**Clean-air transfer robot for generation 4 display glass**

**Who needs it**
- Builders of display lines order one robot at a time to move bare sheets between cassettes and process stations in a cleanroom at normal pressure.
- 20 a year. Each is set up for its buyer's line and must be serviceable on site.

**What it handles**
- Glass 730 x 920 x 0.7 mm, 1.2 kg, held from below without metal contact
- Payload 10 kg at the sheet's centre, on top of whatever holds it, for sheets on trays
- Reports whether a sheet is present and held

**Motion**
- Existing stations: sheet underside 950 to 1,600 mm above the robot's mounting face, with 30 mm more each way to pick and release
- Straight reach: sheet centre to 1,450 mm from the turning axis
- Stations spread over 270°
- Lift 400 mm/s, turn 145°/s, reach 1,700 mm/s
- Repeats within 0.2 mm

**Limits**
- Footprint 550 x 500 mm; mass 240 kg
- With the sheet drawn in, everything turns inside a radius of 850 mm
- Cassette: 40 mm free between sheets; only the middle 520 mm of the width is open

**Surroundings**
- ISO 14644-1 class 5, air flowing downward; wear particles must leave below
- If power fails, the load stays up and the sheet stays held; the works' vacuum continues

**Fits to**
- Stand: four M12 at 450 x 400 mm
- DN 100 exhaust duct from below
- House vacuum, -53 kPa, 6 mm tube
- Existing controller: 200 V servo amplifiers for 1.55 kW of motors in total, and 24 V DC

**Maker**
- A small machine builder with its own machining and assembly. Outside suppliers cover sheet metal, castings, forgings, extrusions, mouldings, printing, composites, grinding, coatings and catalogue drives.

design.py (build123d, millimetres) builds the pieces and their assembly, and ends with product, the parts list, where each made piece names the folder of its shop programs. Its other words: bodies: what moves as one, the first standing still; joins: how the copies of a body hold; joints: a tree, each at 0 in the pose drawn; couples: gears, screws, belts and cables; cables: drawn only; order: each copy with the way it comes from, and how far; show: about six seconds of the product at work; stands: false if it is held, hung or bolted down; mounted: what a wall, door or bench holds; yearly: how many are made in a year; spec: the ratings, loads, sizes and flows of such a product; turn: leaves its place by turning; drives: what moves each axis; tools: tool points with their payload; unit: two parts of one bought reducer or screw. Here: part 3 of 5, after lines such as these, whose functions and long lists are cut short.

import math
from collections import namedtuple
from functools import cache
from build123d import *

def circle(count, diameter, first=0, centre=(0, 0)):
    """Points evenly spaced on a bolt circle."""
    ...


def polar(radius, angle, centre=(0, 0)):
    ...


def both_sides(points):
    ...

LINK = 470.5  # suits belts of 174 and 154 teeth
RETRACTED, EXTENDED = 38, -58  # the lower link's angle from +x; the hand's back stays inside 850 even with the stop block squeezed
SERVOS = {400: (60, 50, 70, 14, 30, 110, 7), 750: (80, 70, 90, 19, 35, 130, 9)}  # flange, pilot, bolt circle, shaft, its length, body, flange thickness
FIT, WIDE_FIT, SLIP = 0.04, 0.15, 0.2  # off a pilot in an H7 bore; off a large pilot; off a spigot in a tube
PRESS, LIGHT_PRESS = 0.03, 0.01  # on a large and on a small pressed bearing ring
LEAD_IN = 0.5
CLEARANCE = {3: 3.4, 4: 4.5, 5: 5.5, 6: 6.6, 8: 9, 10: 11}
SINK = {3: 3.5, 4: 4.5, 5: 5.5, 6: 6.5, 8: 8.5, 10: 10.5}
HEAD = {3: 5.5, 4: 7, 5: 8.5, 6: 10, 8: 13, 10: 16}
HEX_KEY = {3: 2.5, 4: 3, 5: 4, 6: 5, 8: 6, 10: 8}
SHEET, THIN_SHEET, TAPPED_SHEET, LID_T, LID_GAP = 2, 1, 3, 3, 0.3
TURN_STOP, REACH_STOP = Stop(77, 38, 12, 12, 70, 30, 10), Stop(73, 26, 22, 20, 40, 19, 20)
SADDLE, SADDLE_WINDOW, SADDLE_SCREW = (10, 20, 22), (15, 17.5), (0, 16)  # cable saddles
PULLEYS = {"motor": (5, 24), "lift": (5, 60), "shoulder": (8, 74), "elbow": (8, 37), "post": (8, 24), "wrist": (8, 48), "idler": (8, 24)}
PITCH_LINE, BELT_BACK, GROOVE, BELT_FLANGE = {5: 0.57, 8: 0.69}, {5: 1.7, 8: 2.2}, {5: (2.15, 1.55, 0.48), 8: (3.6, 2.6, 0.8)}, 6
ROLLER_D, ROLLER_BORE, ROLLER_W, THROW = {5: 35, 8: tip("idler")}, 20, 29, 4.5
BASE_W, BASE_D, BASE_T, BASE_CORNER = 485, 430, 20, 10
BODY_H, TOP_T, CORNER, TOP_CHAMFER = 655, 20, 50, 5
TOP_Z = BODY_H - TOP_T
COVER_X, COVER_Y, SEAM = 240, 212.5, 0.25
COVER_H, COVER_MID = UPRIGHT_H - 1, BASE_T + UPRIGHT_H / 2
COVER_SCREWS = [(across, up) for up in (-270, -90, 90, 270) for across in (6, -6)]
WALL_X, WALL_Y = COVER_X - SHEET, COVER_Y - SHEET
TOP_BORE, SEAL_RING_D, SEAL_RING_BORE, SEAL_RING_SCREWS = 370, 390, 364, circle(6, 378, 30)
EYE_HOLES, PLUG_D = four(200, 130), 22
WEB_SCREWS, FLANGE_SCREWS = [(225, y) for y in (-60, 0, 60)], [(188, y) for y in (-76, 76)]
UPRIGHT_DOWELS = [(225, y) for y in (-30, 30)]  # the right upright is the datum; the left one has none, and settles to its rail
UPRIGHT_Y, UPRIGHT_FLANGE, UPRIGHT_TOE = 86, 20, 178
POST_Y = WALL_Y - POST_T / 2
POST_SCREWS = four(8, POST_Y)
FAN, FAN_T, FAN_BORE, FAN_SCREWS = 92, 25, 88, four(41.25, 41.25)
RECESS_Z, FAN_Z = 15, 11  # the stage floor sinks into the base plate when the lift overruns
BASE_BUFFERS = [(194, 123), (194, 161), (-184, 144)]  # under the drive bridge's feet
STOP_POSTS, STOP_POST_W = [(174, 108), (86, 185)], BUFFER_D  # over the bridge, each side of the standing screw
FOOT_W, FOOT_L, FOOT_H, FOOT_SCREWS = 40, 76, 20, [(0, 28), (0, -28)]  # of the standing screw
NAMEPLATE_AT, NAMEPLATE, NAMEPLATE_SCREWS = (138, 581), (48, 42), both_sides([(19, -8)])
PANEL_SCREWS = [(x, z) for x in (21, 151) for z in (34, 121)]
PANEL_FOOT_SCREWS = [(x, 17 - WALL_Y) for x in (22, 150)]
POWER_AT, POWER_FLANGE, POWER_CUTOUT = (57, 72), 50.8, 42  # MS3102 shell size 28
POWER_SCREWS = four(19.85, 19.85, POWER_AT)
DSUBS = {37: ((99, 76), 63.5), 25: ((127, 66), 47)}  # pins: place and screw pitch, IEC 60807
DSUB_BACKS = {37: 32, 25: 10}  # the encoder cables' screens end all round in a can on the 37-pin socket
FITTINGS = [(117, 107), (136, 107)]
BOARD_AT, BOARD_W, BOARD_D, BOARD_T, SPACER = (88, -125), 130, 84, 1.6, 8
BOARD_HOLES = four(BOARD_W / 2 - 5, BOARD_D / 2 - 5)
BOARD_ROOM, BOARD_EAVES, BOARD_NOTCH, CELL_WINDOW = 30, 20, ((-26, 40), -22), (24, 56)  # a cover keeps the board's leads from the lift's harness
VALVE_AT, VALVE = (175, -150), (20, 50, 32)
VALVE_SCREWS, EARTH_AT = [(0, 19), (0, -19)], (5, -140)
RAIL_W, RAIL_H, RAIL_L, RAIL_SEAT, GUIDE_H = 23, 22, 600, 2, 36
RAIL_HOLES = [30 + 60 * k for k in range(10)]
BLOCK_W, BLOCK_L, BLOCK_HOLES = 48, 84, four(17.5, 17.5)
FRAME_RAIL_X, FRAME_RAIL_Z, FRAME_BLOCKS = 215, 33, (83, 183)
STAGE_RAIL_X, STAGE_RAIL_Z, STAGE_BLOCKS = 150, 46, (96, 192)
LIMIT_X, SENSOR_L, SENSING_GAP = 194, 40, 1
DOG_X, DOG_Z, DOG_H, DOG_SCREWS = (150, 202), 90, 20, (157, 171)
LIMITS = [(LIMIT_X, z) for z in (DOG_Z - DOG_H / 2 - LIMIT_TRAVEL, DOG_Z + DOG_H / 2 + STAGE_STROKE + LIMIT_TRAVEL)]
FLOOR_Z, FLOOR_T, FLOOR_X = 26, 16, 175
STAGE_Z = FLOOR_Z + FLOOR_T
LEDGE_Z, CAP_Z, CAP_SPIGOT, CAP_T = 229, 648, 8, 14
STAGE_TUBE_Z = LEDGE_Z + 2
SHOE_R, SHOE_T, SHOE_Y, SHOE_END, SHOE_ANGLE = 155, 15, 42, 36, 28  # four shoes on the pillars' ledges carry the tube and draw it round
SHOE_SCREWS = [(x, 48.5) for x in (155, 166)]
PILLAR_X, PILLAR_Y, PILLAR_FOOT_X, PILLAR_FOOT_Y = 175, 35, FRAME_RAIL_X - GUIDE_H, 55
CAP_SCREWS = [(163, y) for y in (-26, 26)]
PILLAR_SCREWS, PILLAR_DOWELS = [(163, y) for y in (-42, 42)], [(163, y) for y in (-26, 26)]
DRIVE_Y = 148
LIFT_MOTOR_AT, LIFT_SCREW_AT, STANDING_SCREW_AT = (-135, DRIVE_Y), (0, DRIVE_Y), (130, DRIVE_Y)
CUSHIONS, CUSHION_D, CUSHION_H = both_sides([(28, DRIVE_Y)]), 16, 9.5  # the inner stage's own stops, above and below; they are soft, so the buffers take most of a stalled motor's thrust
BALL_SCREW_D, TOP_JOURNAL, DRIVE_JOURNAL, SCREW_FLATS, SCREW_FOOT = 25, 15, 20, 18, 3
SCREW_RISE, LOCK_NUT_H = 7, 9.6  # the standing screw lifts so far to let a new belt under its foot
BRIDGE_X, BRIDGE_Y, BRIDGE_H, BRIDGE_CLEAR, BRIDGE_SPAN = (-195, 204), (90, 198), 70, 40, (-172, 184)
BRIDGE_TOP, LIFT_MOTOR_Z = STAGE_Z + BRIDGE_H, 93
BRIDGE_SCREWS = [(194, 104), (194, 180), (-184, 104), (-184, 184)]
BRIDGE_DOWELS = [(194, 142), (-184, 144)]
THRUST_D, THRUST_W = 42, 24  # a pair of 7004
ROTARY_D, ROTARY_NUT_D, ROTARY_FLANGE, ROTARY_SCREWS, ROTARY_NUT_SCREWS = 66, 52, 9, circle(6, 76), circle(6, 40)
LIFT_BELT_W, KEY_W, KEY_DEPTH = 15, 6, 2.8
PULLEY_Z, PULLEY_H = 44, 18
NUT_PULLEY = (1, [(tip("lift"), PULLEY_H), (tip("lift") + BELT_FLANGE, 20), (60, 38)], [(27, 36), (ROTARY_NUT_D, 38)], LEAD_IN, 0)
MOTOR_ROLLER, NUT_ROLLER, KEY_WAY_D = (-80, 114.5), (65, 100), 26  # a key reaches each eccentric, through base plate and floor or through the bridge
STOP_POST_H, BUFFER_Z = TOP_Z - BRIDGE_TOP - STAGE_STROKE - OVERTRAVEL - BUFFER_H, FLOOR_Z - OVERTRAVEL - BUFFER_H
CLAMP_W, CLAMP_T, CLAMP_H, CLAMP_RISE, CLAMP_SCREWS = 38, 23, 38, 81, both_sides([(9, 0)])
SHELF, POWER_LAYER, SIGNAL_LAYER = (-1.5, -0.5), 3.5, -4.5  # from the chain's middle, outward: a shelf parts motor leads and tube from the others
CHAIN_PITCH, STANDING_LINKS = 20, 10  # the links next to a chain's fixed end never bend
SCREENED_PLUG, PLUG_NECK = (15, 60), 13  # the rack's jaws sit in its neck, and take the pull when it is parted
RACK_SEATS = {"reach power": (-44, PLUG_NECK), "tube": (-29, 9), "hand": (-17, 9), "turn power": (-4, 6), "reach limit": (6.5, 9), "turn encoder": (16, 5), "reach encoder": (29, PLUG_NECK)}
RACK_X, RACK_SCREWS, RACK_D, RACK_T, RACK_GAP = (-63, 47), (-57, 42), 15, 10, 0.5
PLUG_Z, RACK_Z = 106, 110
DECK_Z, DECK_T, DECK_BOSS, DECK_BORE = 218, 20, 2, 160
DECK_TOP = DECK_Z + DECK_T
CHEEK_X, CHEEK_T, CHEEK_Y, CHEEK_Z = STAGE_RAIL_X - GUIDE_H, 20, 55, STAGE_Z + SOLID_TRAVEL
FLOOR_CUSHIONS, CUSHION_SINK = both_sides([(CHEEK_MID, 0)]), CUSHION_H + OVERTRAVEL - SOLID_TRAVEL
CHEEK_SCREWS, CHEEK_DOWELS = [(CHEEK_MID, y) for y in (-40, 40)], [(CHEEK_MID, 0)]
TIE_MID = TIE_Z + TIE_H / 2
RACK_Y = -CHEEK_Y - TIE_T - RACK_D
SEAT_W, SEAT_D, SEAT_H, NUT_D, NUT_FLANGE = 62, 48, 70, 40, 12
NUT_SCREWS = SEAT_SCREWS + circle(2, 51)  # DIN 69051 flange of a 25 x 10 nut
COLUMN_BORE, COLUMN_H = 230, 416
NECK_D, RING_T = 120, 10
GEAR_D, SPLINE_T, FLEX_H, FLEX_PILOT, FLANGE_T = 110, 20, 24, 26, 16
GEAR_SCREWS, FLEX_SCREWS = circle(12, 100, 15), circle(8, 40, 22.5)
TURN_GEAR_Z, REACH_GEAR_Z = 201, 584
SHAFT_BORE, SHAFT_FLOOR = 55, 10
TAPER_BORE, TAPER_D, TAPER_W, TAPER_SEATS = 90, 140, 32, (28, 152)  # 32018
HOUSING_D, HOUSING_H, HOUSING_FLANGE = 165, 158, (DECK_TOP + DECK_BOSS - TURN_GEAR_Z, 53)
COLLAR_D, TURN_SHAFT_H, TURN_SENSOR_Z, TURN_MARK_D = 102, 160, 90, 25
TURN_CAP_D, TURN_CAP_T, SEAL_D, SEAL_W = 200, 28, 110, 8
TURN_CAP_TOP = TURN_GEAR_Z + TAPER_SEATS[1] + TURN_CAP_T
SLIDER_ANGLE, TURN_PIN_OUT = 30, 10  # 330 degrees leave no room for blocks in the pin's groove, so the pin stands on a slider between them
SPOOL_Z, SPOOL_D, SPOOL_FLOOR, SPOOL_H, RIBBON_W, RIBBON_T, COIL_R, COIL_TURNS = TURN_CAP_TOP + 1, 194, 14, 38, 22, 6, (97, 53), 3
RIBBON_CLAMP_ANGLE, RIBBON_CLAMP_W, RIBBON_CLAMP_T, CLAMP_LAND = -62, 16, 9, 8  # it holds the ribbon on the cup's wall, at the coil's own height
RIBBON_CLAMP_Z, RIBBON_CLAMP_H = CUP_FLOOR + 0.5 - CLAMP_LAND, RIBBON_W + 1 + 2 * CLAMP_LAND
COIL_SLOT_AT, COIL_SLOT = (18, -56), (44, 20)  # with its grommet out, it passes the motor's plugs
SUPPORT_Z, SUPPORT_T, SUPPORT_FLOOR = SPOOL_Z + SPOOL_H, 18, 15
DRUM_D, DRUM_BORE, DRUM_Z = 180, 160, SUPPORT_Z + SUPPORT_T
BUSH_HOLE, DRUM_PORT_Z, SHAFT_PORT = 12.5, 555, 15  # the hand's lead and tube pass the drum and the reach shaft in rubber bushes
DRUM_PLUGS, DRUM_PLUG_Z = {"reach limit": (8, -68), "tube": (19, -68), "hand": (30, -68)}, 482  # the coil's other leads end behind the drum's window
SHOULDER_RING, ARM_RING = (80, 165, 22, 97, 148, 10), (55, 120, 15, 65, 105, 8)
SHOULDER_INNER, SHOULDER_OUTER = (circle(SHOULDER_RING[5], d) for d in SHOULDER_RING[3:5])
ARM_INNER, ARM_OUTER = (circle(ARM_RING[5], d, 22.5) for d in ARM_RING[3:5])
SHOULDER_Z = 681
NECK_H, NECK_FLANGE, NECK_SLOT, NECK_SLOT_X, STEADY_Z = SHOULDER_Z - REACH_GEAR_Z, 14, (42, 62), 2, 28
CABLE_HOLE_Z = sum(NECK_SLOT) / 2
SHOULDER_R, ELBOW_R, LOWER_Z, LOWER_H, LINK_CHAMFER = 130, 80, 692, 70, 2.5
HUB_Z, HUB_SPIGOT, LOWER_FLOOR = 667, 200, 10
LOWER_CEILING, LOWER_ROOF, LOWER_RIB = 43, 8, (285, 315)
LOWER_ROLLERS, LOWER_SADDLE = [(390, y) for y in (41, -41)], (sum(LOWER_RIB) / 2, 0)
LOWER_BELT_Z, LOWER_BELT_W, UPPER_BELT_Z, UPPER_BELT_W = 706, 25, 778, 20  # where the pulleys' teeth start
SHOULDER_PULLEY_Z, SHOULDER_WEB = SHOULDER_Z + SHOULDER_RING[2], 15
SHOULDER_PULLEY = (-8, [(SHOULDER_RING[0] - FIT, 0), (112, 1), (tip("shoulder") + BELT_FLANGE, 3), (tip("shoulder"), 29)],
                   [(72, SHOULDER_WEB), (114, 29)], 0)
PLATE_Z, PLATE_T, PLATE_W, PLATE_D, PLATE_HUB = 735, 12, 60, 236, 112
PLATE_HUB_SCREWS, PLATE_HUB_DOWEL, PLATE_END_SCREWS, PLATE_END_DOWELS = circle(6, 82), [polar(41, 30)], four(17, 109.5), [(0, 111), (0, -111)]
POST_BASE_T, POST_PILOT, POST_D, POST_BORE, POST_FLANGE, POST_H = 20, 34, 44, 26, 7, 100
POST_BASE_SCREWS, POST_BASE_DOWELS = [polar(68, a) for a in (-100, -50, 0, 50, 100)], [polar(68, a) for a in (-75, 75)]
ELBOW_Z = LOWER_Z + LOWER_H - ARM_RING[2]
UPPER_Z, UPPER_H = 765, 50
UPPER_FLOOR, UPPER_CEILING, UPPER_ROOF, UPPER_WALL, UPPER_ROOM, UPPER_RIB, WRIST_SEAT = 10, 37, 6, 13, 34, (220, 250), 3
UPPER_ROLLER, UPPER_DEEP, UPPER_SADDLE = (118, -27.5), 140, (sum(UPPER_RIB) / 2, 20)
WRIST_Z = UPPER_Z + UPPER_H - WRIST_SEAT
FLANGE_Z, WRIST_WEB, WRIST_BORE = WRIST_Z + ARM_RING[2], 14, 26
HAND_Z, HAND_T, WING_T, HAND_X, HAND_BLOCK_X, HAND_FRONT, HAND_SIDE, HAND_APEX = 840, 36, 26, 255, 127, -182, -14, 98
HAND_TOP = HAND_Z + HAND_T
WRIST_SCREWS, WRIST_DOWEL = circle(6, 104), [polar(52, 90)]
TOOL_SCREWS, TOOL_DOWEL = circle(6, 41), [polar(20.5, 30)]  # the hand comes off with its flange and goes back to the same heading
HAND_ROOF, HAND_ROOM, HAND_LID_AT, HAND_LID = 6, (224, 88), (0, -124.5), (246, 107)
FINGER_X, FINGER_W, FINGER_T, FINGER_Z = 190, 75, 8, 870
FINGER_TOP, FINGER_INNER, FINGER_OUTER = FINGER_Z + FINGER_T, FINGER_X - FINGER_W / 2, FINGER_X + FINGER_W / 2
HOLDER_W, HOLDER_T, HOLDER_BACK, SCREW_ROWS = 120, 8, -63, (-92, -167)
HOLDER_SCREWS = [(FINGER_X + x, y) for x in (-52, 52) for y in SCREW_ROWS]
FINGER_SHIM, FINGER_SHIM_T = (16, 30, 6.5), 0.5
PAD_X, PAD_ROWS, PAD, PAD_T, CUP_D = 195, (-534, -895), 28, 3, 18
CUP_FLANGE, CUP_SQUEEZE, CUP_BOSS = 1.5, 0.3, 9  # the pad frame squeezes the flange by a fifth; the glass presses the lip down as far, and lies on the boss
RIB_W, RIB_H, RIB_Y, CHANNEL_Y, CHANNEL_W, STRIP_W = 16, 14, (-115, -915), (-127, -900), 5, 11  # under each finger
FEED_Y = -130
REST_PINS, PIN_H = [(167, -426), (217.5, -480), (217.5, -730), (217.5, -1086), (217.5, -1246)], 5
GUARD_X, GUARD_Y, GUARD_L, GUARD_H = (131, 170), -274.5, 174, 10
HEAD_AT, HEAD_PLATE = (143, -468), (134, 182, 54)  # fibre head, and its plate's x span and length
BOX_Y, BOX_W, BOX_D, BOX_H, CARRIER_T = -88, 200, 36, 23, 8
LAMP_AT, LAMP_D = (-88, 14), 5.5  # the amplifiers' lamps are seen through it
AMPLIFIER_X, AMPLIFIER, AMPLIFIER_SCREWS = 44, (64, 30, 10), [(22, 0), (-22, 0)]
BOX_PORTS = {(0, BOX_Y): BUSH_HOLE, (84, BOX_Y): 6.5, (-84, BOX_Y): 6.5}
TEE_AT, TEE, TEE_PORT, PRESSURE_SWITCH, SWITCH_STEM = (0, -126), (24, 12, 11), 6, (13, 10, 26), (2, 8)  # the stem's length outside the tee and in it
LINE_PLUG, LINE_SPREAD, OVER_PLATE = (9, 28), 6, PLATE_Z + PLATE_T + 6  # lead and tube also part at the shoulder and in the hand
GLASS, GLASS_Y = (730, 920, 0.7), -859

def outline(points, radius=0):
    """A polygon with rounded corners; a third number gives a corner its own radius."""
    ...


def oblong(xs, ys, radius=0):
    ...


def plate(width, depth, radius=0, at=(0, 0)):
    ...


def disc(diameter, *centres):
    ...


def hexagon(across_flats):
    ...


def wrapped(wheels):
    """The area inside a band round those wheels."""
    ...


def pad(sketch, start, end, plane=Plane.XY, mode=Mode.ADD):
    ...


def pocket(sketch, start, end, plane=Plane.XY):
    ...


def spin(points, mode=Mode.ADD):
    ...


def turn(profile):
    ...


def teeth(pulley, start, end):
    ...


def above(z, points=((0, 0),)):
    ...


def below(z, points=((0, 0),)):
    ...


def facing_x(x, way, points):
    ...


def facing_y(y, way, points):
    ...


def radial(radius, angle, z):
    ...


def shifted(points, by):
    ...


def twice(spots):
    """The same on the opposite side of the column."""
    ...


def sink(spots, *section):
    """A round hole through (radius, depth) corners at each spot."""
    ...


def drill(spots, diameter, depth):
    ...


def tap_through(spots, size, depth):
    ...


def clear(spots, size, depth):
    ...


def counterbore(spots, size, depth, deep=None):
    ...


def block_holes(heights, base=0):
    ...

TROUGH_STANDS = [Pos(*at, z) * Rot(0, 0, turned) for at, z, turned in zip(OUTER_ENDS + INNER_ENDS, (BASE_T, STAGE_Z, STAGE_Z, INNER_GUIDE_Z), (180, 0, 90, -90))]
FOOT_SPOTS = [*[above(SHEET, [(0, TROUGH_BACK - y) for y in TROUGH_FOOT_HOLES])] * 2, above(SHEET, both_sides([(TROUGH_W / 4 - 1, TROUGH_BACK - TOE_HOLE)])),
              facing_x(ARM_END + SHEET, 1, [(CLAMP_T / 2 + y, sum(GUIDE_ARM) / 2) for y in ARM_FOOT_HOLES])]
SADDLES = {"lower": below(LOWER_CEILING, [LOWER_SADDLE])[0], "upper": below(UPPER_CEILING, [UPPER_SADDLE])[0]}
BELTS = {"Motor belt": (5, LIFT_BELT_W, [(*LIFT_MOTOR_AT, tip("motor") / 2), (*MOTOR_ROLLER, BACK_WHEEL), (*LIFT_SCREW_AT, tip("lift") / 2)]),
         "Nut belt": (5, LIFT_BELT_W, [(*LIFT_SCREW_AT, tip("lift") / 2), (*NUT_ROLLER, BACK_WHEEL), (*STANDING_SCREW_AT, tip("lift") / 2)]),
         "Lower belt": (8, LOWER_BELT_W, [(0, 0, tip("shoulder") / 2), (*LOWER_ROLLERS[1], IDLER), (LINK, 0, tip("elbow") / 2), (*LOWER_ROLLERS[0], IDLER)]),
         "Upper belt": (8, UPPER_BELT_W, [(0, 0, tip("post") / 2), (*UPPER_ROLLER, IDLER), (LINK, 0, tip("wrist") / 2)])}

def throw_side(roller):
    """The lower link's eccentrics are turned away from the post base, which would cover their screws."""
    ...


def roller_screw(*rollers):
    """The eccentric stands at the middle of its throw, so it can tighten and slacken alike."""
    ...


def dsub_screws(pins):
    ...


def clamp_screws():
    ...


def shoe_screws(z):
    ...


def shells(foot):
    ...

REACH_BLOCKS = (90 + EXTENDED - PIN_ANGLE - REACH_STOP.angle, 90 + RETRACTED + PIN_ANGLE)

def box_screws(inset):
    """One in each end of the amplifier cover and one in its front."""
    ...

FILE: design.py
def make_amplifier_cover():
    t, relief = THIN_SHEET, 2 * THIN_SHEET
    channel = lambda half: outline([(-half, 0.2), (t - half, 0.2), (t - half, BOX_H - t, t), (half - t, BOX_H - t, t), (half - t, 0.2), (half, 0.2),
                                    (half, BOX_H, 2 * t), (-half, BOX_H, 2 * t)])
    with BuildPart() as part:
        pad(channel(BOX_D / 2), relief + 0.5 - BOX_W / 2, BOX_W / 2 - relief - 0.5, Plane.YZ)
        pad(channel(BOX_W / 2), relief + 0.5 - BOX_D / 2, BOX_D / 2 - relief - 0.5, Plane.XZ)
        clear(box_screws(0), 3, t)
        drill(facing_y(-BOX_D / 2, -1, [LAMP_AT]), LAMP_D, t)
    return part.part


# ================================================================ bought parts

RUN = 0.05  # gap between the fixed and the moving part of a bought unit


@cache
def make_screw(standard, size, length):
    r, top = size / 2, {"ISO4762": size, "ISO7380": 0.55 * size}.get(standard, 0)
    head = {"ISO4762": [(r, 0), (HEAD[size] / 2, 0), (HEAD[size] / 2, 0.9 * size), (0.45 * HEAD[size], top)],
            "ISO7380": [(r, 0), (0.95 * size, 0), (0.95 * size, 0.1 * size), (0.75 * size, 0.35 * size), (0.4 * size, top)],
            "ISO10642": [(r, r - 1.12 * size), (1.12 * size, 0)], "ISO4026": [(r, 0)]}[standard]
    with BuildPart() as part:
        spin([(0, -length), (0.8 * r, -length), (r, 0.2 * r - length), *head, (0, top)])
        pocket(hexagon(HEX_KEY[size] * (1 if standard == "ISO4762" else 0.7)), top - 0.45 * size, top)
    return part.part


def make_round(profile, edge=LEAD_IN):
    """Dowels, spacers, seals and plugs."""
    with BuildPart() as part:
        turn((*profile, edge, edge))
    return part.part


def make_screened_plug():
    (diameter, length), neck = SCREENED_PLUG, RACK_Z - PLUG_Z
    return make_round((0, [(diameter, neck), (PLUG_NECK, neck + RACK_T), SCREENED_PLUG], [(6, length)]))


def make_thin_nut(size, across_flats, height):
    with BuildPart() as part:
        pad(hexagon(across_flats), 0, height)
        pocket(disc(size), 0, height)
    return part.part


def make_lock_nut():
    with BuildPart() as part:
        turn((0, [(32, LOCK_NUT_H)], [(DRIVE_JOURNAL, LOCK_NUT_H)]))
        with PolarLocations(16, 4):
            Box(4, 4, 2 * LOCK_NUT_H, mode=Mode.SUBTRACT)
    return part.part


def make_jack_post():
    with BuildPart() as part:
        pad(hexagon(5), 0, 5)
        pad(disc(3), -5, 0)
        drill(above(5), 2.8, 4)  # 4-40 UNC, for the plug's jack screws
    return part.part


def make_saddle():
    length, width, height = SADDLE
    with BuildPart() as part:
        pad(plate(length, width), 0, height)
        pad(oblong((-length / 2, length / 2), (0, SADDLE_SCREW[1] + 6)), 0, 3)
        pocket(plate(*SADDLE_WINDOW, 2, (0, 2 + SADDLE_WINDOW[1] / 2)), -length, length, Plane.YZ)
        clear(above(3, [SADDLE_SCREW]), 4, 3)
    return part.part


def make_grommet():
    length, width = COIL_SLOT
    with BuildPart() as part:
        pad(plate(length + 0.3, width + 0.3, 9.5), -6, 0)
        pad(plate(length + 3, width + 3, 11), 0, 1.5)
        pocket(plate(RIBBON_W + 0.5, RIBBON_T, 2.5), -6, 1.5)
    return part.part


def make_key():
    with BuildPart() as part:
        pad(plate(KEY_W, 32, KEY_W / 2 - 0.1), 0, KEY_W, Plane.YZ)
    return part.part


def make_ring(bore, outside, width, inner):
    """One ring of a ball or crossed-roller bearing; the rolling elements go with the outer ring."""
    r, big, mid, v, side = bore / 2, outside / 2, (bore + outside) / 4, min(width / 5, (outside - bore) / 10), (outside - bore) / 12
    race = lambda gap, way: [(mid + way * side, 0), (mid + way * side, 0.5), (mid + gap, 0.5), (mid + gap, width / 2 - v), (mid + gap - v, width / 2),
                             (mid + gap, width / 2 + v), (mid + gap, width - 0.5), (mid + way * side, width - 0.5), (mid + way * side, width)]
    with BuildPart() as part:
        if inner:
            spin([(r, LEAD_IN), (r + LEAD_IN, 0), *race(0, -1), (r + LEAD_IN, width), (r, width - LEAD_IN)])
        else:
            spin([(big, LEAD_IN), (big - LEAD_IN, 0), *race(RUN, 1), (big - LEAD_IN, width), (big, width - LEAD_IN)])
    return part.part


def make_crossed_ring(size, inner):
    with BuildPart() as part:
        add(make_ring(*size[:3], inner))
        holes = {SHOULDER_RING: (SHOULDER_OUTER, SHOULDER_INNER), ARM_RING: (ARM_OUTER, ARM_INNER)}[size][inner]
        (counterbore if not inner else tap_through if size == ARM_RING else clear)(above(size[2], holes), 5, size[2])
    return part.part


def make_taper_ring(inner):
    r, big, small_end, large_end, cup = TAPER_BORE / 2, TAPER_D / 2, 56, 63, 24
    with BuildPart() as part:
        if inner:
            spin([(r, 1), (r + 1, 0), (small_end, 0), (large_end, cup), (large_end, TAPER_W - 4), (54, TAPER_W), (r + 1, TAPER_W), (r, TAPER_W - 1)])
        else:
            spin([(small_end + RUN, 0), (big - 1, 0), (big, 1), (big, cup), (large_end + RUN, cup)])
    return part.part


def make_roller(pitch, inner):
    with BuildPart() as part:
        if inner:
            turn((0, [(26, 4), (24, ROLLER_W - 2), (26, ROLLER_W)], [(ROLLER_BORE, ROLLER_W)]))
        else:
            turn((2, [(ROLLER_D[pitch], ROLLER_W - 0.5)], [(26 + 2 * RUN, 4 + RUN), (24 + 2 * RUN, ROLLER_W - 2 - RUN), (26 + 2 * RUN, ROLLER_W - 0.5)]))
            if pitch == PULLEYS["idler"][0]:
                teeth("idler", 2, ROLLER_W)
    return part.part


def make_belt(name):
    """Its teeth lie in the pulleys' grooves and are left off"""
    pitch, width, wheels = BELTS[name]
    with BuildPart() as part:
        pad(wrapped([(x, y, r + BELT_BACK[pitch]) for x, y, r in wheels]), 0, width)
        pocket(wrapped(wheels), 0, width)
    return part.part


def rail_section(gap=0):
    half = [(0, RAIL_W / 2), (-6, RAIL_W / 2), (-9, RAIL_W / 2 - 3), (-14, RAIL_W / 2 - 3), (-17, RAIL_W / 2), (-RAIL_H - gap, RAIL_W / 2)]
    return outline([(x, y + gap) for x, y in half] + [(x, -y - gap) for x, y in half[::-1]])


def make_rail():
    with BuildPart() as part:
        pad(rail_section(), 0, RAIL_L)
        counterbore(facing_x(-RAIL_H, -1, [(0, z) for z in RAIL_HOLES]), 6, RAIL_H, 9)
    return part.part


def make_guide_block():
    with BuildPart() as part:
        pad(oblong((-GUIDE_H, -5.5), (-BLOCK_W / 2, BLOCK_W / 2)), -29, 29)
        pad(oblong((1 - GUIDE_H, -5.5), (1 - BLOCK_W / 2, BLOCK_W / 2 - 1), 2), -BLOCK_L / 2, BLOCK_L / 2)
        pocket(rail_section(RUN), -BLOCK_L / 2, BLOCK_L / 2)
        drill(facing_x(-GUIDE_H, -1, BLOCK_HOLES), 6, 9)
    return part.part


def servo_plugs(watts):
    """Middles of the power and encoder plugs, on the motor's -y side."""
    flange, length = SERVOS[watts][0], SERVOS[watts][5]
    return (-4, -flange / 2 - 4, -30), (8, -flange / 2 - 4, 16 - length)


def make_servo(watts):
    flange, pilot, bolts, shaft, _, length, thickness = SERVOS[watts]
    with BuildPart() as part:
        pad(plate(flange, flange, 6), -length + 22, 0)
        pad(plate(flange - 4, flange - 4, 10), -length, -length + 22)
        pad(disc(pilot - FIT), 0, 3)
        pocket(disc(flange / 5 + 1, *circle(4, bolts + 2, 45)), -length, -thickness)
        pocket(disc(flange / 5, *circle(4, bolts + 10, 45)), -length, -thickness)
        clear(above(0, circle(4, bolts, 45)), 5 if watts == 400 else 6, thickness)
        for (x, y, z), width in zip(servo_plugs(watts), (24, 16)):
            pad(plate(width, 16, 2, (x, y)), z - 9, z + 9)
        sink(above(3), (shaft / 2 + RUN, 0), (shaft / 2 + RUN, 10 - RUN), (shaft, 10 - RUN), (shaft, 50 + RUN), (0, 50 + RUN))
    return part.part


def make_servo_rotor(watts):
    shaft, length = SERVOS[watts][3:5]
    key = KEY_W if watts == 750 else 5
    with BuildPart() as part:
        turn((-47, [(2 * shaft - 2 * RUN, -7), (shaft, length)], []))
        pad(oblong((0, shaft / 2 + 0.4 * key), (-key / 2, key / 2)), 5, length - 2)
        drill(above(length), key, 12)  # tapped shaft end
    return part.part


def make_circular_spline():
    with BuildPart() as part:
        turn((-SPLINE_T, [(GEAR_D - FIT, 0)], [(85, 2.5 - SPLINE_T), (82, 0)]))
        clear(above(0, GEAR_SCREWS), 5, SPLINE_T)
    return part.part


def make_flexspline():
    """With its tapped clamp ring."""
    with BuildPart() as part:
        spin([(40, 3 - SPLINE_T), (41 - RUN, 3 - SPLINE_T), (41 - RUN, 0), (40.6, 1), (40.6, FLEX_H - 3), (26, FLEX_H - 3), (26, FLEX_H), (FLEX_PILOT / 2 + LEAD_IN, FLEX_H),
              (FLEX_PILOT / 2, FLEX_H - LEAD_IN), (FLEX_PILOT / 2, FLEX_H - 13), (26, FLEX_H - 13), (26, FLEX_H - 4), (40, FLEX_H - 4)])
        tap_through(above(FLEX_H, FLEX_SCREWS), 8, 13)
    return part.part


def make_wave_generator():
    shaft = SERVOS[400][3]
    with BuildPart() as part:
        turn((-SPLINE_T - 8, [(30, 4 - SPLINE_T), (80 - 2 * RUN, -3)], [(shaft, -6), (CLEARANCE[5], -3)]))
        pocket(oblong((0, shaft / 2 + 2.3), (-2.5, 2.5)), -SPLINE_T - 8, -6)
    return part.part


LIFT_SCREW_Z, STANDING_SCREW_Z = PULLEY_Z - 12, RECESS_Z + FOOT_H - SCREW_FOOT


def make_lift_screw():
    """Its ball track is left off"""
    with BuildPart() as part:
        turn((0, [(DRIVE_JOURNAL, BRIDGE_TOP - LIFT_SCREW_Z), (BALL_SCREW_D, CAP_Z - 3 - LIFT_SCREW_Z), (18, CAP_Z - LIFT_SCREW_Z), (TOP_JOURNAL + LIGHT_PRESS, CAP_Z + 7.5 - LIFT_SCREW_Z)], []))
        pocket(plate(KEY_W, 32, KEY_W / 2 - 0.1, (0, PULLEY_Z + PULLEY_H - LIFT_SCREW_Z)), DRIVE_JOURNAL / 2 - 3.5, DRIVE_JOURNAL, Plane.YZ)
    return part.part


def make_lift_nut():
    with BuildPart() as part:
        turn((-NUT_FLANGE, [(SEAT_W, 0), (NUT_D - FIT, SEAT_H + 3)], [(BALL_SCREW_D + 2 * RUN, SEAT_H + 3)]))
        pad(plate(2 * SEAT_W, SEAT_D), -NUT_FLANGE, 2 * SEAT_H, mode=Mode.INTERSECT)
        clear(above(0, NUT_SCREWS), 6, NUT_FLANGE)
    return part.part


def make_standing_screw():
    """Its ball track is left off"""
    with BuildPart() as part:
        turn((0, [(BALL_SCREW_D, TOP_Z - SCREW_RISE - STANDING_SCREW_Z), (TOP_JOURNAL, TOP_Z + SCREW_RISE - STANDING_SCREW_Z)], []))
        for side in (1, -1):
            pocket(oblong((-BALL_SCREW_D, BALL_SCREW_D), (side * SCREW_FLATS / 2, side * BALL_SCREW_D)), 0, SCREW_FOOT + 1)
        drill(below(0), 8, 20)
    return part.part


ROTARY_NUT_END = PULLEY_Z + NUT_PULLEY[2][0][1] - BRIDGE_TOP


def make_rotary_nut():
    with BuildPart() as part:
        turn((ROTARY_NUT_END, [(ROTARY_NUT_D - FIT, -20), (58, 3), (ROTARY_NUT_D - FIT, 42)], [(BALL_SCREW_D + 2 * RUN, 42)]))
        drill(below(ROTARY_NUT_END, ROTARY_NUT_SCREWS), 5, 13)
    return part.part


def make_rotary_housing():
    with BuildPart() as part:
        turn((-26, [(ROTARY_D - FIT, 0), (87, ROTARY_FLANGE)], [(ROTARY_NUT_D + RUN, -20 - RUN), (58 + 2 * RUN, 3 + RUN), (ROTARY_NUT_D + RUN, ROTARY_FLANGE)]))
        clear(above(ROTARY_FLANGE, ROTARY_SCREWS), 5, ROTARY_FLANGE)
    return part.part


def make_fan():
    with BuildPart() as part:
        pad(plate(FAN, FAN, 4), 0, FAN_T)
        pocket(disc(FAN_BORE), 0, FAN_T)
        for size in (74, 60, 46):  # finger guard
            pad(disc(size + 2), 0, 2)
            pocket(disc(size - 2), 0, 2)
        pad(disc(36), 0, FAN_T - 2)
        with Locations((0, 0, 1)), PolarLocations(0, 2, angular_range=180):
            Box(FAN - 2, 3, 2)
        with Locations((0, 0, FAN_T / 2)), PolarLocations(29, 7):
            Box(26, 1.2, 18, rotation=(40, 0, 0))
        clear(above(FAN_T, FAN_SCREWS), 4, FAN_T)
    return part.part


def make_power_connector():
    with BuildPart() as part:
        pad(plate(POWER_FLANGE, POWER_FLANGE, 5), 0, 3)
        turn((-18, [(POWER_CUTOUT - 1, 0), (46, 12), (44, 25)], [(0, 10), (39, 25)]))
        pad(disc(2.4, *circle(10, 28), *circle(4, 12)), 10, 21)
        clear(above(3, shifted(POWER_SCREWS, [-c for c in POWER_AT])), 3, 3)
    return part.part


def make_dsub(pins):
    pitch = DSUBS[pins][1]
    with BuildPart() as part:
        pad(plate(12.5, pitch + 6, 1.5), 0, 1)
        pad(plate(10.7, pitch - 5.8, 2.5), -DSUB_BACKS[pins], 0)
        pad(outline([(-4, 4 - pitch / 2), (4, 5.5 - pitch / 2), (4, pitch / 2 - 5.5), (-4, pitch / 2 - 4)], 2), 1, 7)
        pocket(plate(5.5, pitch - 14, 1.5), 6, 7)
        clear(above(1, [(0, -pitch / 2), (0, pitch / 2)]), 3, 1)
    return part.part


def make_valve():
    width, length, height = VALVE
    with BuildPart() as part:
        pad(plate(width, length, 2), 0, 6)
        pad(plate(width, length - 24, 2), 0, height)
        pad(disc(8, (0, -7), (0, 7)), height, height + 6)
        pad(plate(18, 18, 3, (0, 18)), -width / 2 - 8, 0, Plane.YZ)  # its coil
        clear(above(6, VALVE_SCREWS), 4, 6)
    return part.part


def make_tee():
    with BuildPart() as part:
        pad(plate(*TEE[:2], 2), 0, TEE[2])
        drill(facing_y(TEE[1] / 2, 1, [(0, TEE_PORT)]), 4, SWITCH_STEM[1])
    return part.part


def make_pressure_switch():
    with BuildPart() as part:
        pad(plate(*PRESSURE_SWITCH[:2], 1.5), SWITCH_STEM[0], SWITCH_STEM[0] + PRESSURE_SWITCH[2])
        pad(disc(4.05), -SWITCH_STEM[1], SWITCH_STEM[0])
    return part.part


def make_chain_end(links=0):
    """An energy chain's end bracket with the links that stand on it; the comb that grips the leads is left off"""
    top = CLAMP_H / 2 + links * CHAIN_PITCH
    with BuildPart() as part:
        pad(plate(CLAMP_W, CLAMP_T, 1.5), -CLAMP_H / 2, top)
        pocket(plate(CLAMP_W - 8, CLAMP_T - 8, 2), -CLAMP_H / 2, top)
        pad(oblong((4 - CLAMP_W / 2, CLAMP_W / 2 - 4), SHELF), -CLAMP_H / 2, top)
        for k in range(links):  # open between the cross bars
            pocket(plate(CLAMP_W - 12, CHAIN_PITCH / 2, 0, (0, top - (k + 0.5) * CHAIN_PITCH)), -CLAMP_T, CLAMP_T, Plane.XZ)
        tap_through(clamp_holes(), 4, 4)
    return part.part


def clamp_holes():
    return facing_y(CLAMP_T / 2, 1, CLAMP_SCREWS)


def make_earth_lug():
    with BuildPart() as part:
        pad(oblong((-4, 4), (-10, 4), 3), 0, 1)
        pad(disc(4.5, (0, 2.25)), 9, 18, Plane.XZ)
        drill(above(1), 4.3, 1)
    return part.part


def make_cup():
    """Drawn free: its flange stands into the pad frame, and its lip into the glass. The slotted boss holds the glass 1.9 above the frame."""
    r, boss, floor, lip, top = CUP_D / 2, CUP_BOSS / 2, CUP_SQUEEZE - CUP_FLANGE, PIN_H + CUP_SQUEEZE, PIN_H - 0.1
    with BuildPart() as part:
        spin([(1.7, floor), (r + 1.3, floor), (r + 1.3, CUP_SQUEEZE), (boss + 1.5, CUP_SQUEEZE), (boss + 1.5, 2), (r, lip - 0.8), (r, lip), (r - 1.2, lip),
              (boss + 0.5, 2.8), (boss, 2.8), (boss, top), (1.7, top)])
        for size in ((CUP_BOSS + 1, 1), (1, CUP_BOSS + 1)):
            pocket(plate(*size), top - 1.5, top)
    return part.part


def make_elbow_fitting():
    with BuildPart() as part:
        turn((-4, [(5, 0), (7.5, 12.5)], []))
        pad(disc(7, (0, 8.5)), 0, 10, Plane.YZ)
        drill(above(9.5), 2.5, 13.5)
        drill(facing_x(10, 1, [(0, 8.5)]), 4, 10)
    return part.part


def make_block(size, holes=(), radius=2):
    """Fibre amplifiers and heads, and the glass."""
    with BuildPart() as part:
        pad(plate(*size[:2], radius), 0, size[2])
        if holes:
            clear(above(size[2], holes), 3, size[2])
    return part.part


# ================================================================ where everything stands

ELBOW = polar(LINK, RETRACTED)
WRIST = (0, 2 * ELBOW[1])
BODY_FRAMES = {"lower link": Rot(0, 0, RETRACTED), "upper link": Pos(*ELBOW) * Rot(0, 0, 180 - RETRACTED), "hand": Pos(*WRIST)}
ROLLERS = {"motor roller": ("middle stage", MOTOR_ROLLER, STAGE_Z + BRIDGE_CLEAR, below), "nut roller": ("middle stage", NUT_ROLLER, STAGE_Z, above),
           "lower roller": ("lower link", LOWER_ROLLERS[0], LOWER_Z + LOWER_CEILING, below), "return roller": ("lower link", LOWER_ROLLERS[1], LOWER_Z + LOWER_CEILING, below),
           "upper roller": ("upper link", UPPER_ROLLER, UPPER_Z + UPPER_CEILING, below)}
BODY_FRAMES |= {name: BODY_FRAMES.get(carrier, Location()) for name, (carrier, *_) in ROLLERS.items()}


def on(body, *spots):
    """Copies on a body; the links and the hand give their places in their own coordinates."""
    return [(body, BODY_FRAMES.get(body, Location()) * spot) for some in spots for spot in some]


def at_rollers(rise=0, screw=False, own_body=False):
    """The lift's two, then the arm's three."""
    return [copy for name, (carrier, at, z, face) in ROLLERS.items()
            for copy in on(name if own_body else carrier, [face(z, roller_screw(at) if screw else [at])[0] * Pos(0, 0, rise) * Rot(0, 0, throw_side(at))])]


def in_gears(rise, points=((0, 0),), face=above, bodies=("inner stage", "turning support")):
    """The same part in the turn drive and in the reach drive."""
    return [copy for body, z in zip(bodies, (TURN_GEAR_Z, REACH_GEAR_Z)) for copy in on(body, face(z + rise, points))]


def cover_spots(x, y):
    rows = shifted(COVER_SCREWS, (0, COVER_MID))
    return twice(facing_y(-y, -1, rows) + facing_x(x, 1, rows))


def front(points, y=WALL_Y):
    return facing_y(-y, -1, points)


FIXED, MIDDLE, INNER, SUPPORT, LOWER, UPPER, HAND = "frame", "middle stage", "inner stage", "turning support", "lower link", "upper link", "hand"
ROTORS = ("turn rotor", "reach rotor")
TROUGH_NAMES, TROUGH_BODIES = ("Outer trough", "Outer guide", "Inner trough", "Inner guide"), (FIXED, MIDDLE, MIDDLE, INNER)
CLAMPS = [stand * Pos(0, 0, CLAMP_RISE) for stand in TROUGH_STANDS]
IN_RACK = lambda *leads: above(PLUG_Z, [(RACK_SEATS[lead][0], RACK_Y) for lead in leads])
IN_DRUM = lambda *leads: above(DRUM_PLUG_Z, [DRUM_PLUGS[lead] for lead in leads])
LIMIT_TIP = -PILLAR_FOOT_Y - SHEET - SENSING_GAP
PADS = both_sides([(PAD_X, y) for y in PAD_ROWS])
AMPLIFIERS = both_sides([(AMPLIFIER_X, BOX_Y)])
SADDLE_PLACES = [copy for body, z, spot in zip((LOWER, UPPER), (LOWER_Z, UPPER_Z), SADDLES.values()) for copy in on(body, [Pos(0, 0, z) * spot])]
AT_ELBOW = lambda points: shifted(points, (LINK, 0))
FLANGE_TOP, RETAINER_Z = TURN_GEAR_Z + HOUSING_FLANGE[1], LIFT_MOTOR_Z - SERVOS[750][4]
REACH_GROOVE_Z = SHOULDER_PULLEY_Z + SHOULDER_PULLEY[1][-1][1] - REACH_STOP.depth

COVER_Z, HAND_LOW = BASE_T + SPACER + BOARD_T + BOARD_ROOM, HAND_Z + 16
SHOES = twice([Pos(0, 0, LEDGE_Z), Pos(0, 0, LEDGE_Z + SHOE_T) * Rot(180, 0, 0)])
SHOULDER_PLUG_X, HAND_PLUG_Y = 64, -36
SHELLS = shells(DECK_TOP)

PLACES = {
    "Base plate": on(FIXED, above(0)),
    "Upright": on(FIXED, twice(above(BASE_T))),
    "Top plate": on(FIXED, above(TOP_Z)),
    "Seal ring": on(FIXED, above(BODY_H - LID_T)),
    "Eye plug": on(FIXED, above(BODY_H, EYE_HOLES)),
    "Seam post": on(FIXED, twice(above(BASE_T, [(0, -POST_Y)]))),
    "Connector cover": on(FIXED, above(COVER_MID)),
    "Corner cover": on(FIXED, [Pos(0, 0, COVER_MID) * Rot(*flip) for flip in ((180, 0, 0), (0, 0, 180), (0, 180, 0))]),
    "Connector panel": on(FIXED, above(BASE_T, [(0, -WALL_Y)])),
    "Nameplate": on(FIXED, front([NAMEPLATE_AT], COVER_Y)),
    "Power connector": on(FIXED, front([POWER_AT])),
    "Encoder connector": on(FIXED, front([DSUBS[37][0]])),
    "Signal connector": on(FIXED, front([DSUBS[25][0]])),
    "Bulkhead fitting": on(FIXED, front(FITTINGS)),
    "Bulkhead nut": on(FIXED, facing_y(TAPPED_SHEET - WALL_Y, 1, FITTINGS)),
    "Jack post": on(FIXED, front(dsub_screws(37) + dsub_screws(25), WALL_Y + 1)),
    "Junction board": on(FIXED, above(BASE_T + SPACER, [BOARD_AT])),
    "Board spacer": on(FIXED, above(BASE_T, shifted(BOARD_HOLES, BOARD_AT))),
    "Cover spacer": on(FIXED, above(COVER_Z - BOARD_ROOM, shifted(BOARD_HOLES, BOARD_AT))),
    "Board cover": on(FIXED, above(COVER_Z, [BOARD_AT])),
    "Vacuum valve": on(FIXED, above(BASE_T, [VALVE_AT])),
    "Earth lug": on(FIXED, above(BASE_T, [EARTH_AT])),
    "Toothed washer": on(FIXED, above(BASE_T + 1, [EARTH_AT])),
    "Fan": on(FIXED, above(FAN_Z)),
    "Rail": on(FIXED, twice([Pos(FRAME_RAIL_X, 0, FRAME_RAIL_Z)])) + on(MIDDLE, twice([Pos(STAGE_RAIL_X, 0, STAGE_RAIL_Z)])),
    "Guide block": on(MIDDLE, twice([Pos(FRAME_RAIL_X, 0, z) for z in FRAME_BLOCKS])) + on(INNER, twice([Pos(STAGE_RAIL_X, 0, z) for z in STAGE_BLOCKS])),
    "Buffer": on(FIXED, above(BUFFER_Z, BASE_BUFFERS)) + on(FIXED, below(TOP_Z - STOP_POST_H, STOP_POSTS)),
    "Cushion": on(MIDDLE, below(CAP_Z, CUSHIONS), above(STAGE_Z - CUSHION_SINK, FLOOR_CUSHIONS)),
    "Stop post": on(FIXED, above(TOP_Z - STOP_POST_H, STOP_POSTS)),
    "Screw foot": on(FIXED, above(RECESS_Z, [STANDING_SCREW_AT])),
    "Stop slider": on(INNER, above(TURN_CAP_TOP - TURN_STOP.depth)),
    "Turn stop pin": on(INNER, above(TURN_CAP_TOP - TURN_STOP.depth, [(0, TURN_STOP.radius)])),
    "Reach stop pin": on(LOWER, above(REACH_GROOVE_Z + 2, [(0, REACH_STOP.radius)])),
    "Stop block": on(INNER, [Pos(0, 0, TURN_CAP_TOP - TURN_STOP.depth) * Rot(0, 0, a) for a in (90 - SLIDER_ANGLE / 2 - TURN_STOP.angle, 90 + SLIDER_ANGLE / 2)]),
    "Reach stop block": on(SUPPORT, [Pos(0, 0, REACH_GROOVE_Z) * Rot(0, 0, a) for a in REACH_BLOCKS]),
    "Cable saddle": SADDLE_PLACES,
    "Proximity switch": on(FIXED, facing_y(LIMIT_TIP, -1, LIMITS)),
    "Shaft switch": on(INNER, radial(COLLAR_D / 2 + SENSING_GAP, 180, TURN_GEAR_Z + TURN_SENSOR_Z)) + on(SUPPORT, radial(34 + SENSING_GAP, 180, REACH_GEAR_Z + CABLE_HOLE_Z)),
    "Switch nut": on(FIXED, facing_y(-UPRIGHT_Y, -1, LIMITS))
    + on(INNER, radial(HOUSING_D / 2 - 1, 180, TURN_GEAR_Z + TURN_SENSOR_Z)) + on(SUPPORT, radial(NECK_D / 2 - 1, 180, REACH_GEAR_Z + CABLE_HOLE_Z)),
    **{name: [(body, stand)] for name, body, stand in zip(TROUGH_NAMES, TROUGH_BODIES, TROUGH_STANDS)},
    "Energy chain": list(zip(TROUGH_BODIES, CLAMPS))[::2],
    "Cable clamp": list(zip(TROUGH_BODIES, CLAMPS))[1::2],
    "Frame dowel": on(FIXED, above(BASE_T - 10, UPRIGHT_DOWELS), above(TOP_Z - 10, UPRIGHT_DOWELS)),
    "Stage dowel": on(MIDDLE, above(STAGE_Z - 10, PILLAR_DOWELS + BRIDGE_DOWELS)) + on(INNER, above(DECK_Z - 10, both_sides(CHEEK_DOWELS))),
    "Standing screw": on(FIXED, above(STANDING_SCREW_Z, [STANDING_SCREW_AT])),

    "Stage floor": on(MIDDLE, above(FLOOR_Z)),
    "Stage pillar": on(MIDDLE, twice(above(STAGE_Z))),
    "Limit dog": on(MIDDLE, front([(0, DOG_Z)], PILLAR_FOOT_Y)),
    "Tube shoe": on(MIDDLE, SHOES),
    "Stage tube": on(MIDDLE, above(STAGE_TUBE_Z)),
    "Stage cap": on(MIDDLE, above(CAP_Z)),
    "Drive bridge": on(MIDDLE, above(STAGE_Z)),
    "Lift motor": on(MIDDLE, [below(LIFT_MOTOR_Z, [LIFT_MOTOR_AT])[0] * Rot(0, 0, 180)]),
    "Lift rotor": on("lift rotor", below(LIFT_MOTOR_Z, [LIFT_MOTOR_AT])),
    "Motor pulley": on("lift rotor", above(PULLEY_Z + PULLEY_H, [LIFT_MOTOR_AT])),
    "Pulley retainer": on("lift rotor", above(RETAINER_Z, [LIFT_MOTOR_AT])),
    "Lift screw": on("lift screw", above(LIFT_SCREW_Z, [LIFT_SCREW_AT])),
    "Screw pulley": on("lift screw", above(PULLEY_Z, [LIFT_SCREW_AT]), above(PULLEY_Z + PULLEY_H, [LIFT_SCREW_AT])),
    "Pulley key": on("lift screw", [Pos(DRIVE_JOURNAL / 2 - 3.5, DRIVE_Y, PULLEY_Z + PULLEY_H)]),
    "Pulley spacer": on("lift screw", above(PULLEY_Z + 2 * PULLEY_H, [LIFT_SCREW_AT])),
    "Lock nut": on("lift screw", below(PULLEY_Z, [LIFT_SCREW_AT])),
    "Thrust inner ring": on("lift screw", above(BRIDGE_TOP - THRUST_W, [LIFT_SCREW_AT])),
    "Thrust outer ring": on(MIDDLE, above(BRIDGE_TOP - THRUST_W, [LIFT_SCREW_AT])),
    "Bearing cap": on(MIDDLE, above(BRIDGE_TOP, [LIFT_SCREW_AT])),
    "Top inner ring": on("lift screw", above(CAP_Z, [LIFT_SCREW_AT])),
    "Top outer ring": on(MIDDLE, above(CAP_Z, [LIFT_SCREW_AT])),
    "Rotary housing": on(MIDDLE, above(BRIDGE_TOP, [STANDING_SCREW_AT])),
    "Rotary nut": on("rotary nut", above(BRIDGE_TOP, [STANDING_SCREW_AT])),
    "Nut pulley": on("rotary nut", above(PULLEY_Z, [STANDING_SCREW_AT])),
    "Motor belt": on(MIDDLE, above(PULLEY_Z + PULLEY_H + 2.5)),
    "Nut belt": on(MIDDLE, above(PULLEY_Z + 2.5)),
    "Eccentric": at_rollers(),
    "Roller inner ring": at_rollers()[:2],
    "Roller": at_rollers(own_body=True)[:2],
    "Arm roller inner ring": at_rollers()[2:],
    "Arm roller": at_rollers(own_body=True)[2:],

    "Cheek": on(INNER, twice(above(CHEEK_Z))),
    "Carriage tie": on(INNER, twice(front([(0, TIE_MID)], CHEEK_Y))),
    "Plug rack": on(INNER, above(RACK_Z, [(0, RACK_Y)]), below(RACK_Z + RACK_T, [(0, RACK_Y)])),
    "Screened plug": on(INNER, IN_RACK("reach power")),
    "Encoder plug": on(INNER, IN_RACK("reach encoder")),
    "Deck": on(INNER, above(DECK_Z)),
    "Nut seat": on(INNER, above(DECK_Z - SEAT_H, [LIFT_SCREW_AT])),
    "Lift nut": on(INNER, above(DECK_Z - SEAT_H, [LIFT_SCREW_AT])),
    "Column tube": on(INNER, above(DECK_TOP)),
    "Hatch shell": on(INNER, SHELLS),
    "Column ring": on(INNER, above(DECK_TOP + COLUMN_H)),
    "Turn housing": on(INNER, above(TURN_GEAR_Z)),
    "Turn cap": on(INNER, above(TURN_GEAR_Z + TAPER_SEATS[1])),
    "Preload shim": on(INNER, above(TURN_GEAR_Z + TAPER_SEATS[1])),
    "Shaft seal": on(INNER, above(TURN_CAP_TOP - SEAL_W)),
    "Coil cup": on(INNER, above(TURN_CAP_TOP)),
    "Ribbon clamp": on(INNER, [Pos(0, 0, TURN_CAP_TOP + RIBBON_CLAMP_Z) * Rot(0, 0, RIBBON_CLAMP_ANGLE)]),
    "Taper cup": on(INNER, above(TURN_GEAR_Z + TAPER_SEATS[0]), below(TURN_GEAR_Z + TAPER_SEATS[1])),
    "Taper cone": on(SUPPORT, above(TURN_GEAR_Z + TAPER_SEATS[0]), below(TURN_GEAR_Z + TAPER_SEATS[1])),
    "Motor flange": in_gears(-SPLINE_T - FLANGE_T),
    "Servo motor": in_gears(-SPLINE_T - FLANGE_T),
    "Servo rotor": in_gears(-SPLINE_T - FLANGE_T, bodies=ROTORS),
    "Circular spline": in_gears(0),
    "Wave generator": in_gears(0, bodies=ROTORS),
    "Flexspline": in_gears(0, bodies=(SUPPORT, LOWER)),

    "Turn shaft": on(SUPPORT, above(TURN_GEAR_Z + FLEX_H)),
    "Coil spool": on(SUPPORT, above(SPOOL_Z)),
    "Support base": on(SUPPORT, above(SUPPORT_Z)),
    "Coil grommet": on(SUPPORT, above(DRUM_Z + 3, [COIL_SLOT_AT])),
    "Support drum": on(SUPPORT, above(DRUM_Z)),
    "Shoulder housing": on(SUPPORT, above(REACH_GEAR_Z)),
    "Steady outer ring": on(SUPPORT, above(REACH_GEAR_Z + STEADY_Z)),
    "Steady inner ring": on(LOWER, above(REACH_GEAR_Z + STEADY_Z)),
    "Shoulder inner ring": on(SUPPORT, above(SHOULDER_Z)),
    "Shoulder outer ring": on(LOWER, above(SHOULDER_Z)),
    "Shoulder pulley": on(SUPPORT, above(SHOULDER_PULLEY_Z)),

    "Reach shaft": on(LOWER, above(REACH_GEAR_Z + FLEX_H)),
    "Shaft bush": on(LOWER, radial(SHAFT_BORE / 2 - 1, 0, REACH_GEAR_Z + CABLE_HOLE_Z)),
    "Line plug": on(LOWER, facing_x(SHOULDER_PLUG_X, 1, [(LINE_SPREAD, OVER_PLATE)])) + on(HAND, facing_y(HAND_PLUG_Y, -1, [(LINE_SPREAD, HAND_LOW)]))
    + on(INNER, IN_RACK("hand")) + on(SUPPORT, IN_DRUM("hand")),
    "Limit plug": on(INNER, IN_RACK("reach limit")) + on(SUPPORT, IN_DRUM("reach limit")),
    "Tube union": on(LOWER, facing_x(SHOULDER_PLUG_X, 1, [(-LINE_SPREAD, OVER_PLATE)])) + on(INNER, IN_RACK("tube")) + on(SUPPORT, IN_DRUM("tube")),
    "Fixing plate": on(LOWER, above(PLATE_Z)),
    "Shoulder hub": on(LOWER, above(HUB_Z)),
    "Lower link": on(LOWER, above(LOWER_Z)),
    "Shoulder lid": on(LOWER, above(LOWER_Z + LOWER_H - LID_T)),
    "Lower lid": on(LOWER, above(LOWER_Z)),
    "Idler plug": on(LOWER, above(LOWER_Z, roller_screw(*LOWER_ROLLERS))),
    "Lid plug": on(UPPER, above(UPPER_Z, [*roller_screw(UPPER_ROLLER), (LINK, 0)])),
    "Lower belt": on(LOWER, above(LOWER_BELT_Z + 0.5)),
    "Post base": on(LOWER, above(LOWER_Z - POST_BASE_T, [(LINK, 0)])),
    "Elbow post": on(LOWER, above(LOWER_Z, [(LINK, 0)])),
    "Post pulley": on(LOWER, above(UPPER_BELT_Z, [(LINK, 0)])),
    "Clamp ring": on(LOWER, above(UPPER_BELT_Z + UPPER_BELT_W + 1, [(LINK, 0)])),
    "Arm outer ring": on(LOWER, above(ELBOW_Z, [(LINK, 0)])) + on(UPPER, above(WRIST_Z, [(LINK, 0)])),
    "Arm inner ring": on(UPPER, above(ELBOW_Z)) + on(HAND, above(WRIST_Z)),
    "Arm dowel": on(LOWER, above(PLATE_Z - 4, PLATE_HUB_DOWEL), above(PLATE_Z - 6, PLATE_END_DOWELS), above(LOWER_Z - 6, AT_ELBOW(POST_BASE_DOWELS)))
    + on(HAND, above(HAND_Z - 6, WRIST_DOWEL), above(FLANGE_Z - 3, TOOL_DOWEL)),

    "Elbow pulley": on(UPPER, above(LOWER_BELT_Z)),
    "Upper link": on(UPPER, above(UPPER_Z)),
    "Upper lid": on(UPPER, above(UPPER_Z)),
    "Elbow cap": on(UPPER, above(UPPER_Z + UPPER_H)),
    "Upper belt": on(UPPER, above(UPPER_BELT_Z + 0.5)),

    "Wrist pulley": on(HAND, above(UPPER_BELT_Z)),
    "Wrist flange": on(HAND, above(FLANGE_Z)),
    "Hand base": on(HAND, above(HAND_Z)),
    "Hand lid": on(HAND, above(HAND_Z)),
    "Finger shim": on(HAND, above(FINGER_Z - HOLDER_T - FINGER_SHIM_T, both_sides(HOLDER_SCREWS))),
    "Finger holder": on(HAND, [Pos(0, 0, FINGER_Z - HOLDER_T), Pos(0, 0, FINGER_Z) * Rot(0, 180, 0)]),
    "Right finger": on(HAND, above(FINGER_Z)),
    "Left finger": on(HAND, above(FINGER_Z)),
    "Channel strip": on(HAND, above(FINGER_Z - RIB_H, [(0, 0), (-2 * PAD_X, 0)])),
    "Vacuum cup": on(HAND, above(FINGER_TOP, PADS)),
    "Pad frame": on(HAND, [Pos(x, y, FINGER_TOP) * Rot(0, 0, 90 * (x < 0)) for x, y in PADS]),
    "Rest pin": on(HAND, above(FINGER_TOP, both_sides(REST_PINS))),
    "Elbow fitting": on(HAND, facing_x(FINGER_INNER, -1, [(FEED_Y, FINGER_Z + FINGER_T / 2)]),
                        [facing_x(-FINGER_INNER, 1, [(FEED_Y, FINGER_Z + FINGER_T / 2)])[0] * Rot(0, 0, 180)]),
    "Fibre guard": on(HAND, [Pos(side * GUARD_X[0], GUARD_Y, FINGER_TOP + THIN_SHEET) * Rot(180, 0, 90 - 90 * side) for side in (1, -1)]),
    "Head plate": on(HAND, [Pos(0, HEAD_AT[1], FINGER_Z - TAPPED_SHEET) * Rot(0, 0, turned) for turned in (0, 180)]),
    "Fibre head": on(HAND, above(FINGER_Z, both_sides([HEAD_AT]))),
    "Amplifier carrier": on(HAND, above(HAND_TOP, [(0, BOX_Y)])),
    "Cable bush": on(HAND, above(HAND_TOP + CARRIER_T, [(0, BOX_Y)])) + on(SUPPORT, radial(DRUM_D / 2, 0, DRUM_PORT_Z)),
    "Fibre bush": on(HAND, above(HAND_TOP + CARRIER_T, both_sides([max(BOX_PORTS)]))),
    "Fibre amplifier": on(HAND, above(HAND_TOP + CARRIER_T, AMPLIFIERS)),
    "Amplifier cover": on(HAND, above(HAND_TOP, [(0, BOX_Y)])),
    "Vacuum tee": on(HAND, below(HAND_TOP - HAND_ROOF, [TEE_AT])),
    "Pressure switch": on(HAND, facing_y(TEE_AT[1] - TEE[1] / 2, -1, [(TEE_AT[0], HAND_TOP - HAND_ROOF - TEE_PORT)])),
    "Glass": on(HAND, above(FINGER_TOP + PIN_H, [(0, GLASS_Y)])),
}

CAP, BUTTON, FLAT, GRUB = "ISO4762", "ISO7380", "ISO10642", "ISO4026"
SCREWS = {
    "Web screw": (CAP, 10, 30, on(FIXED, below(SINK[10], both_sides(WEB_SCREWS)), above(BODY_H - SINK[10], both_sides(WEB_SCREWS)))),
    "Flange screw": (CAP, 8, 30, on(FIXED, below(SINK[8], both_sides(FLANGE_SCREWS)), above(BODY_H - SINK[8], both_sides(FLANGE_SCREWS)))),
    "Standing screw bolt": (CAP, 8, 25, on(FIXED, below(RECESS_Z + SINK[8], [STANDING_SCREW_AT]))),
    "Foot screw": (CAP, 8, 25, on(FIXED, below(SINK[8], shifted(FOOT_SCREWS, STANDING_SCREW_AT)))),
    "Stop post stud": (GRUB, 8, 25, on(FIXED, below(TOP_Z - 14, STOP_POSTS))),
    "Post screw": (CAP, 4, 25, on(FIXED, below(SINK[4], POST_SCREWS))),
    "Cover screw": (BUTTON, 4, 8, on(FIXED, cover_spots(COVER_X, COVER_Y))),
    "Window screw": (BUTTON, 3, 6, on(FIXED, front(PANEL_SCREWS, COVER_Y))),
    "Nameplate screw": (BUTTON, 3, 5, on(FIXED, front(shifted(NAMEPLATE_SCREWS, NAMEPLATE_AT), COVER_Y + THIN_SHEET))),
    "Connector screw": (BUTTON, 3, 6, on(FIXED, front(POWER_SCREWS, WALL_Y + 3))),
    "Panel screw": (CAP, 4, 10, on(FIXED, above(BASE_T + TAPPED_SHEET, PANEL_FOOT_SCREWS))),
    "Ring screw": (FLAT, 3, 8, on(FIXED, above(BODY_H, SEAL_RING_SCREWS))),
    "Earth screw": (CAP, 4, 10, on(FIXED, above(BASE_T + 1.5, [EARTH_AT]))),
    "Fan screw": (CAP, 4, 35, on(FIXED, above(FAN_Z + FAN_T, FAN_SCREWS))),
    "Board screw": (CAP, 3, 50, on(FIXED, above(COVER_Z + SHEET, shifted(BOARD_HOLES, BOARD_AT)))),
    "Valve screw": (CAP, 4, 16, on(FIXED, above(BASE_T + 6, shifted(VALVE_SCREWS, VALVE_AT)))),
    "Bracket screw": (CAP, 4, 10, [(body, stand * spot) for body, stand, spots in zip(TROUGH_BODIES, TROUGH_STANDS, FOOT_SPOTS) for spot in spots]),
    "Clamp screw": (BUTTON, 4, 6, [(body, stand * spot) for body, stand in zip(TROUGH_BODIES, TROUGH_STANDS) for spot in clamp_screws()]),
    "Rack screw": (CAP, 4, 40, on(INNER, facing_y(RACK_Y - RACK_D, -1, [(x, RACK_Z + RACK_T / 2) for x in RACK_SCREWS]))),
    "Saddle screw": (CAP, 4, 10, [(body, spot * Pos(*SADDLE_SCREW, 3)) for body, spot in SADDLE_PLACES]),
    "Rail screw": (CAP, 6, 25, on(FIXED, twice(facing_x(FRAME_RAIL_X - RAIL_H + 9, -1, [(0, FRAME_RAIL_Z + z) for z in RAIL_HOLES])))
                   + on(MIDDLE, twice(facing_x(STAGE_RAIL_X - RAIL_H + 9, -1, [(0, STAGE_RAIL_Z + z) for z in RAIL_HOLES])))),
    "Pillar block screw": (CAP, 6, 30, on(MIDDLE, twice(facing_x(STAGE_RAIL_X - RAIL_SEAT + 7.5, -1, block_holes(FRAME_BLOCKS))))),
    "Cheek block screw": (CAP, 6, 20, on(INNER, twice(facing_x(CHEEK_X - CHEEK_T + SINK[6], -1, block_holes(STAGE_BLOCKS))))),
    "Pillar screw": (CAP, 10, 25, on(MIDDLE, below(FLOOR_Z + SINK[10], both_sides(PILLAR_SCREWS)))),
    "Bridge screw": (CAP, 8, 25, on(MIDDLE, below(FLOOR_Z + SINK[8], BRIDGE_SCREWS))),
    "Dog screw": (CAP, 4, 10, on(MIDDLE, front([(x, DOG_Z) for x in DOG_SCREWS], PILLAR_FOOT_Y + SHEET))),
    "Shoe screw": (CAP, 4, 25, on(MIDDLE, above(LEDGE_Z + SHOE_T, both_sides([(x, side * y) for x, y in SHOE_SCREWS for side in (1, -1)])))),
    "Stage tube screw": (BUTTON, 4, 10, on(MIDDLE, shoe_screws(LEDGE_Z + SHOE_T / 2))),
    "Stage cap screw": (CAP, 6, 20, on(MIDDLE, above(CAP_Z + CAP_T - SINK[6], both_sides(CAP_SCREWS)))),
    "Lift motor screw": (CAP, 6, 20, on(MIDDLE, above(LIFT_MOTOR_Z + SERVOS[750][6], circle(4, SERVOS[750][2], 45, LIFT_MOTOR_AT)))),
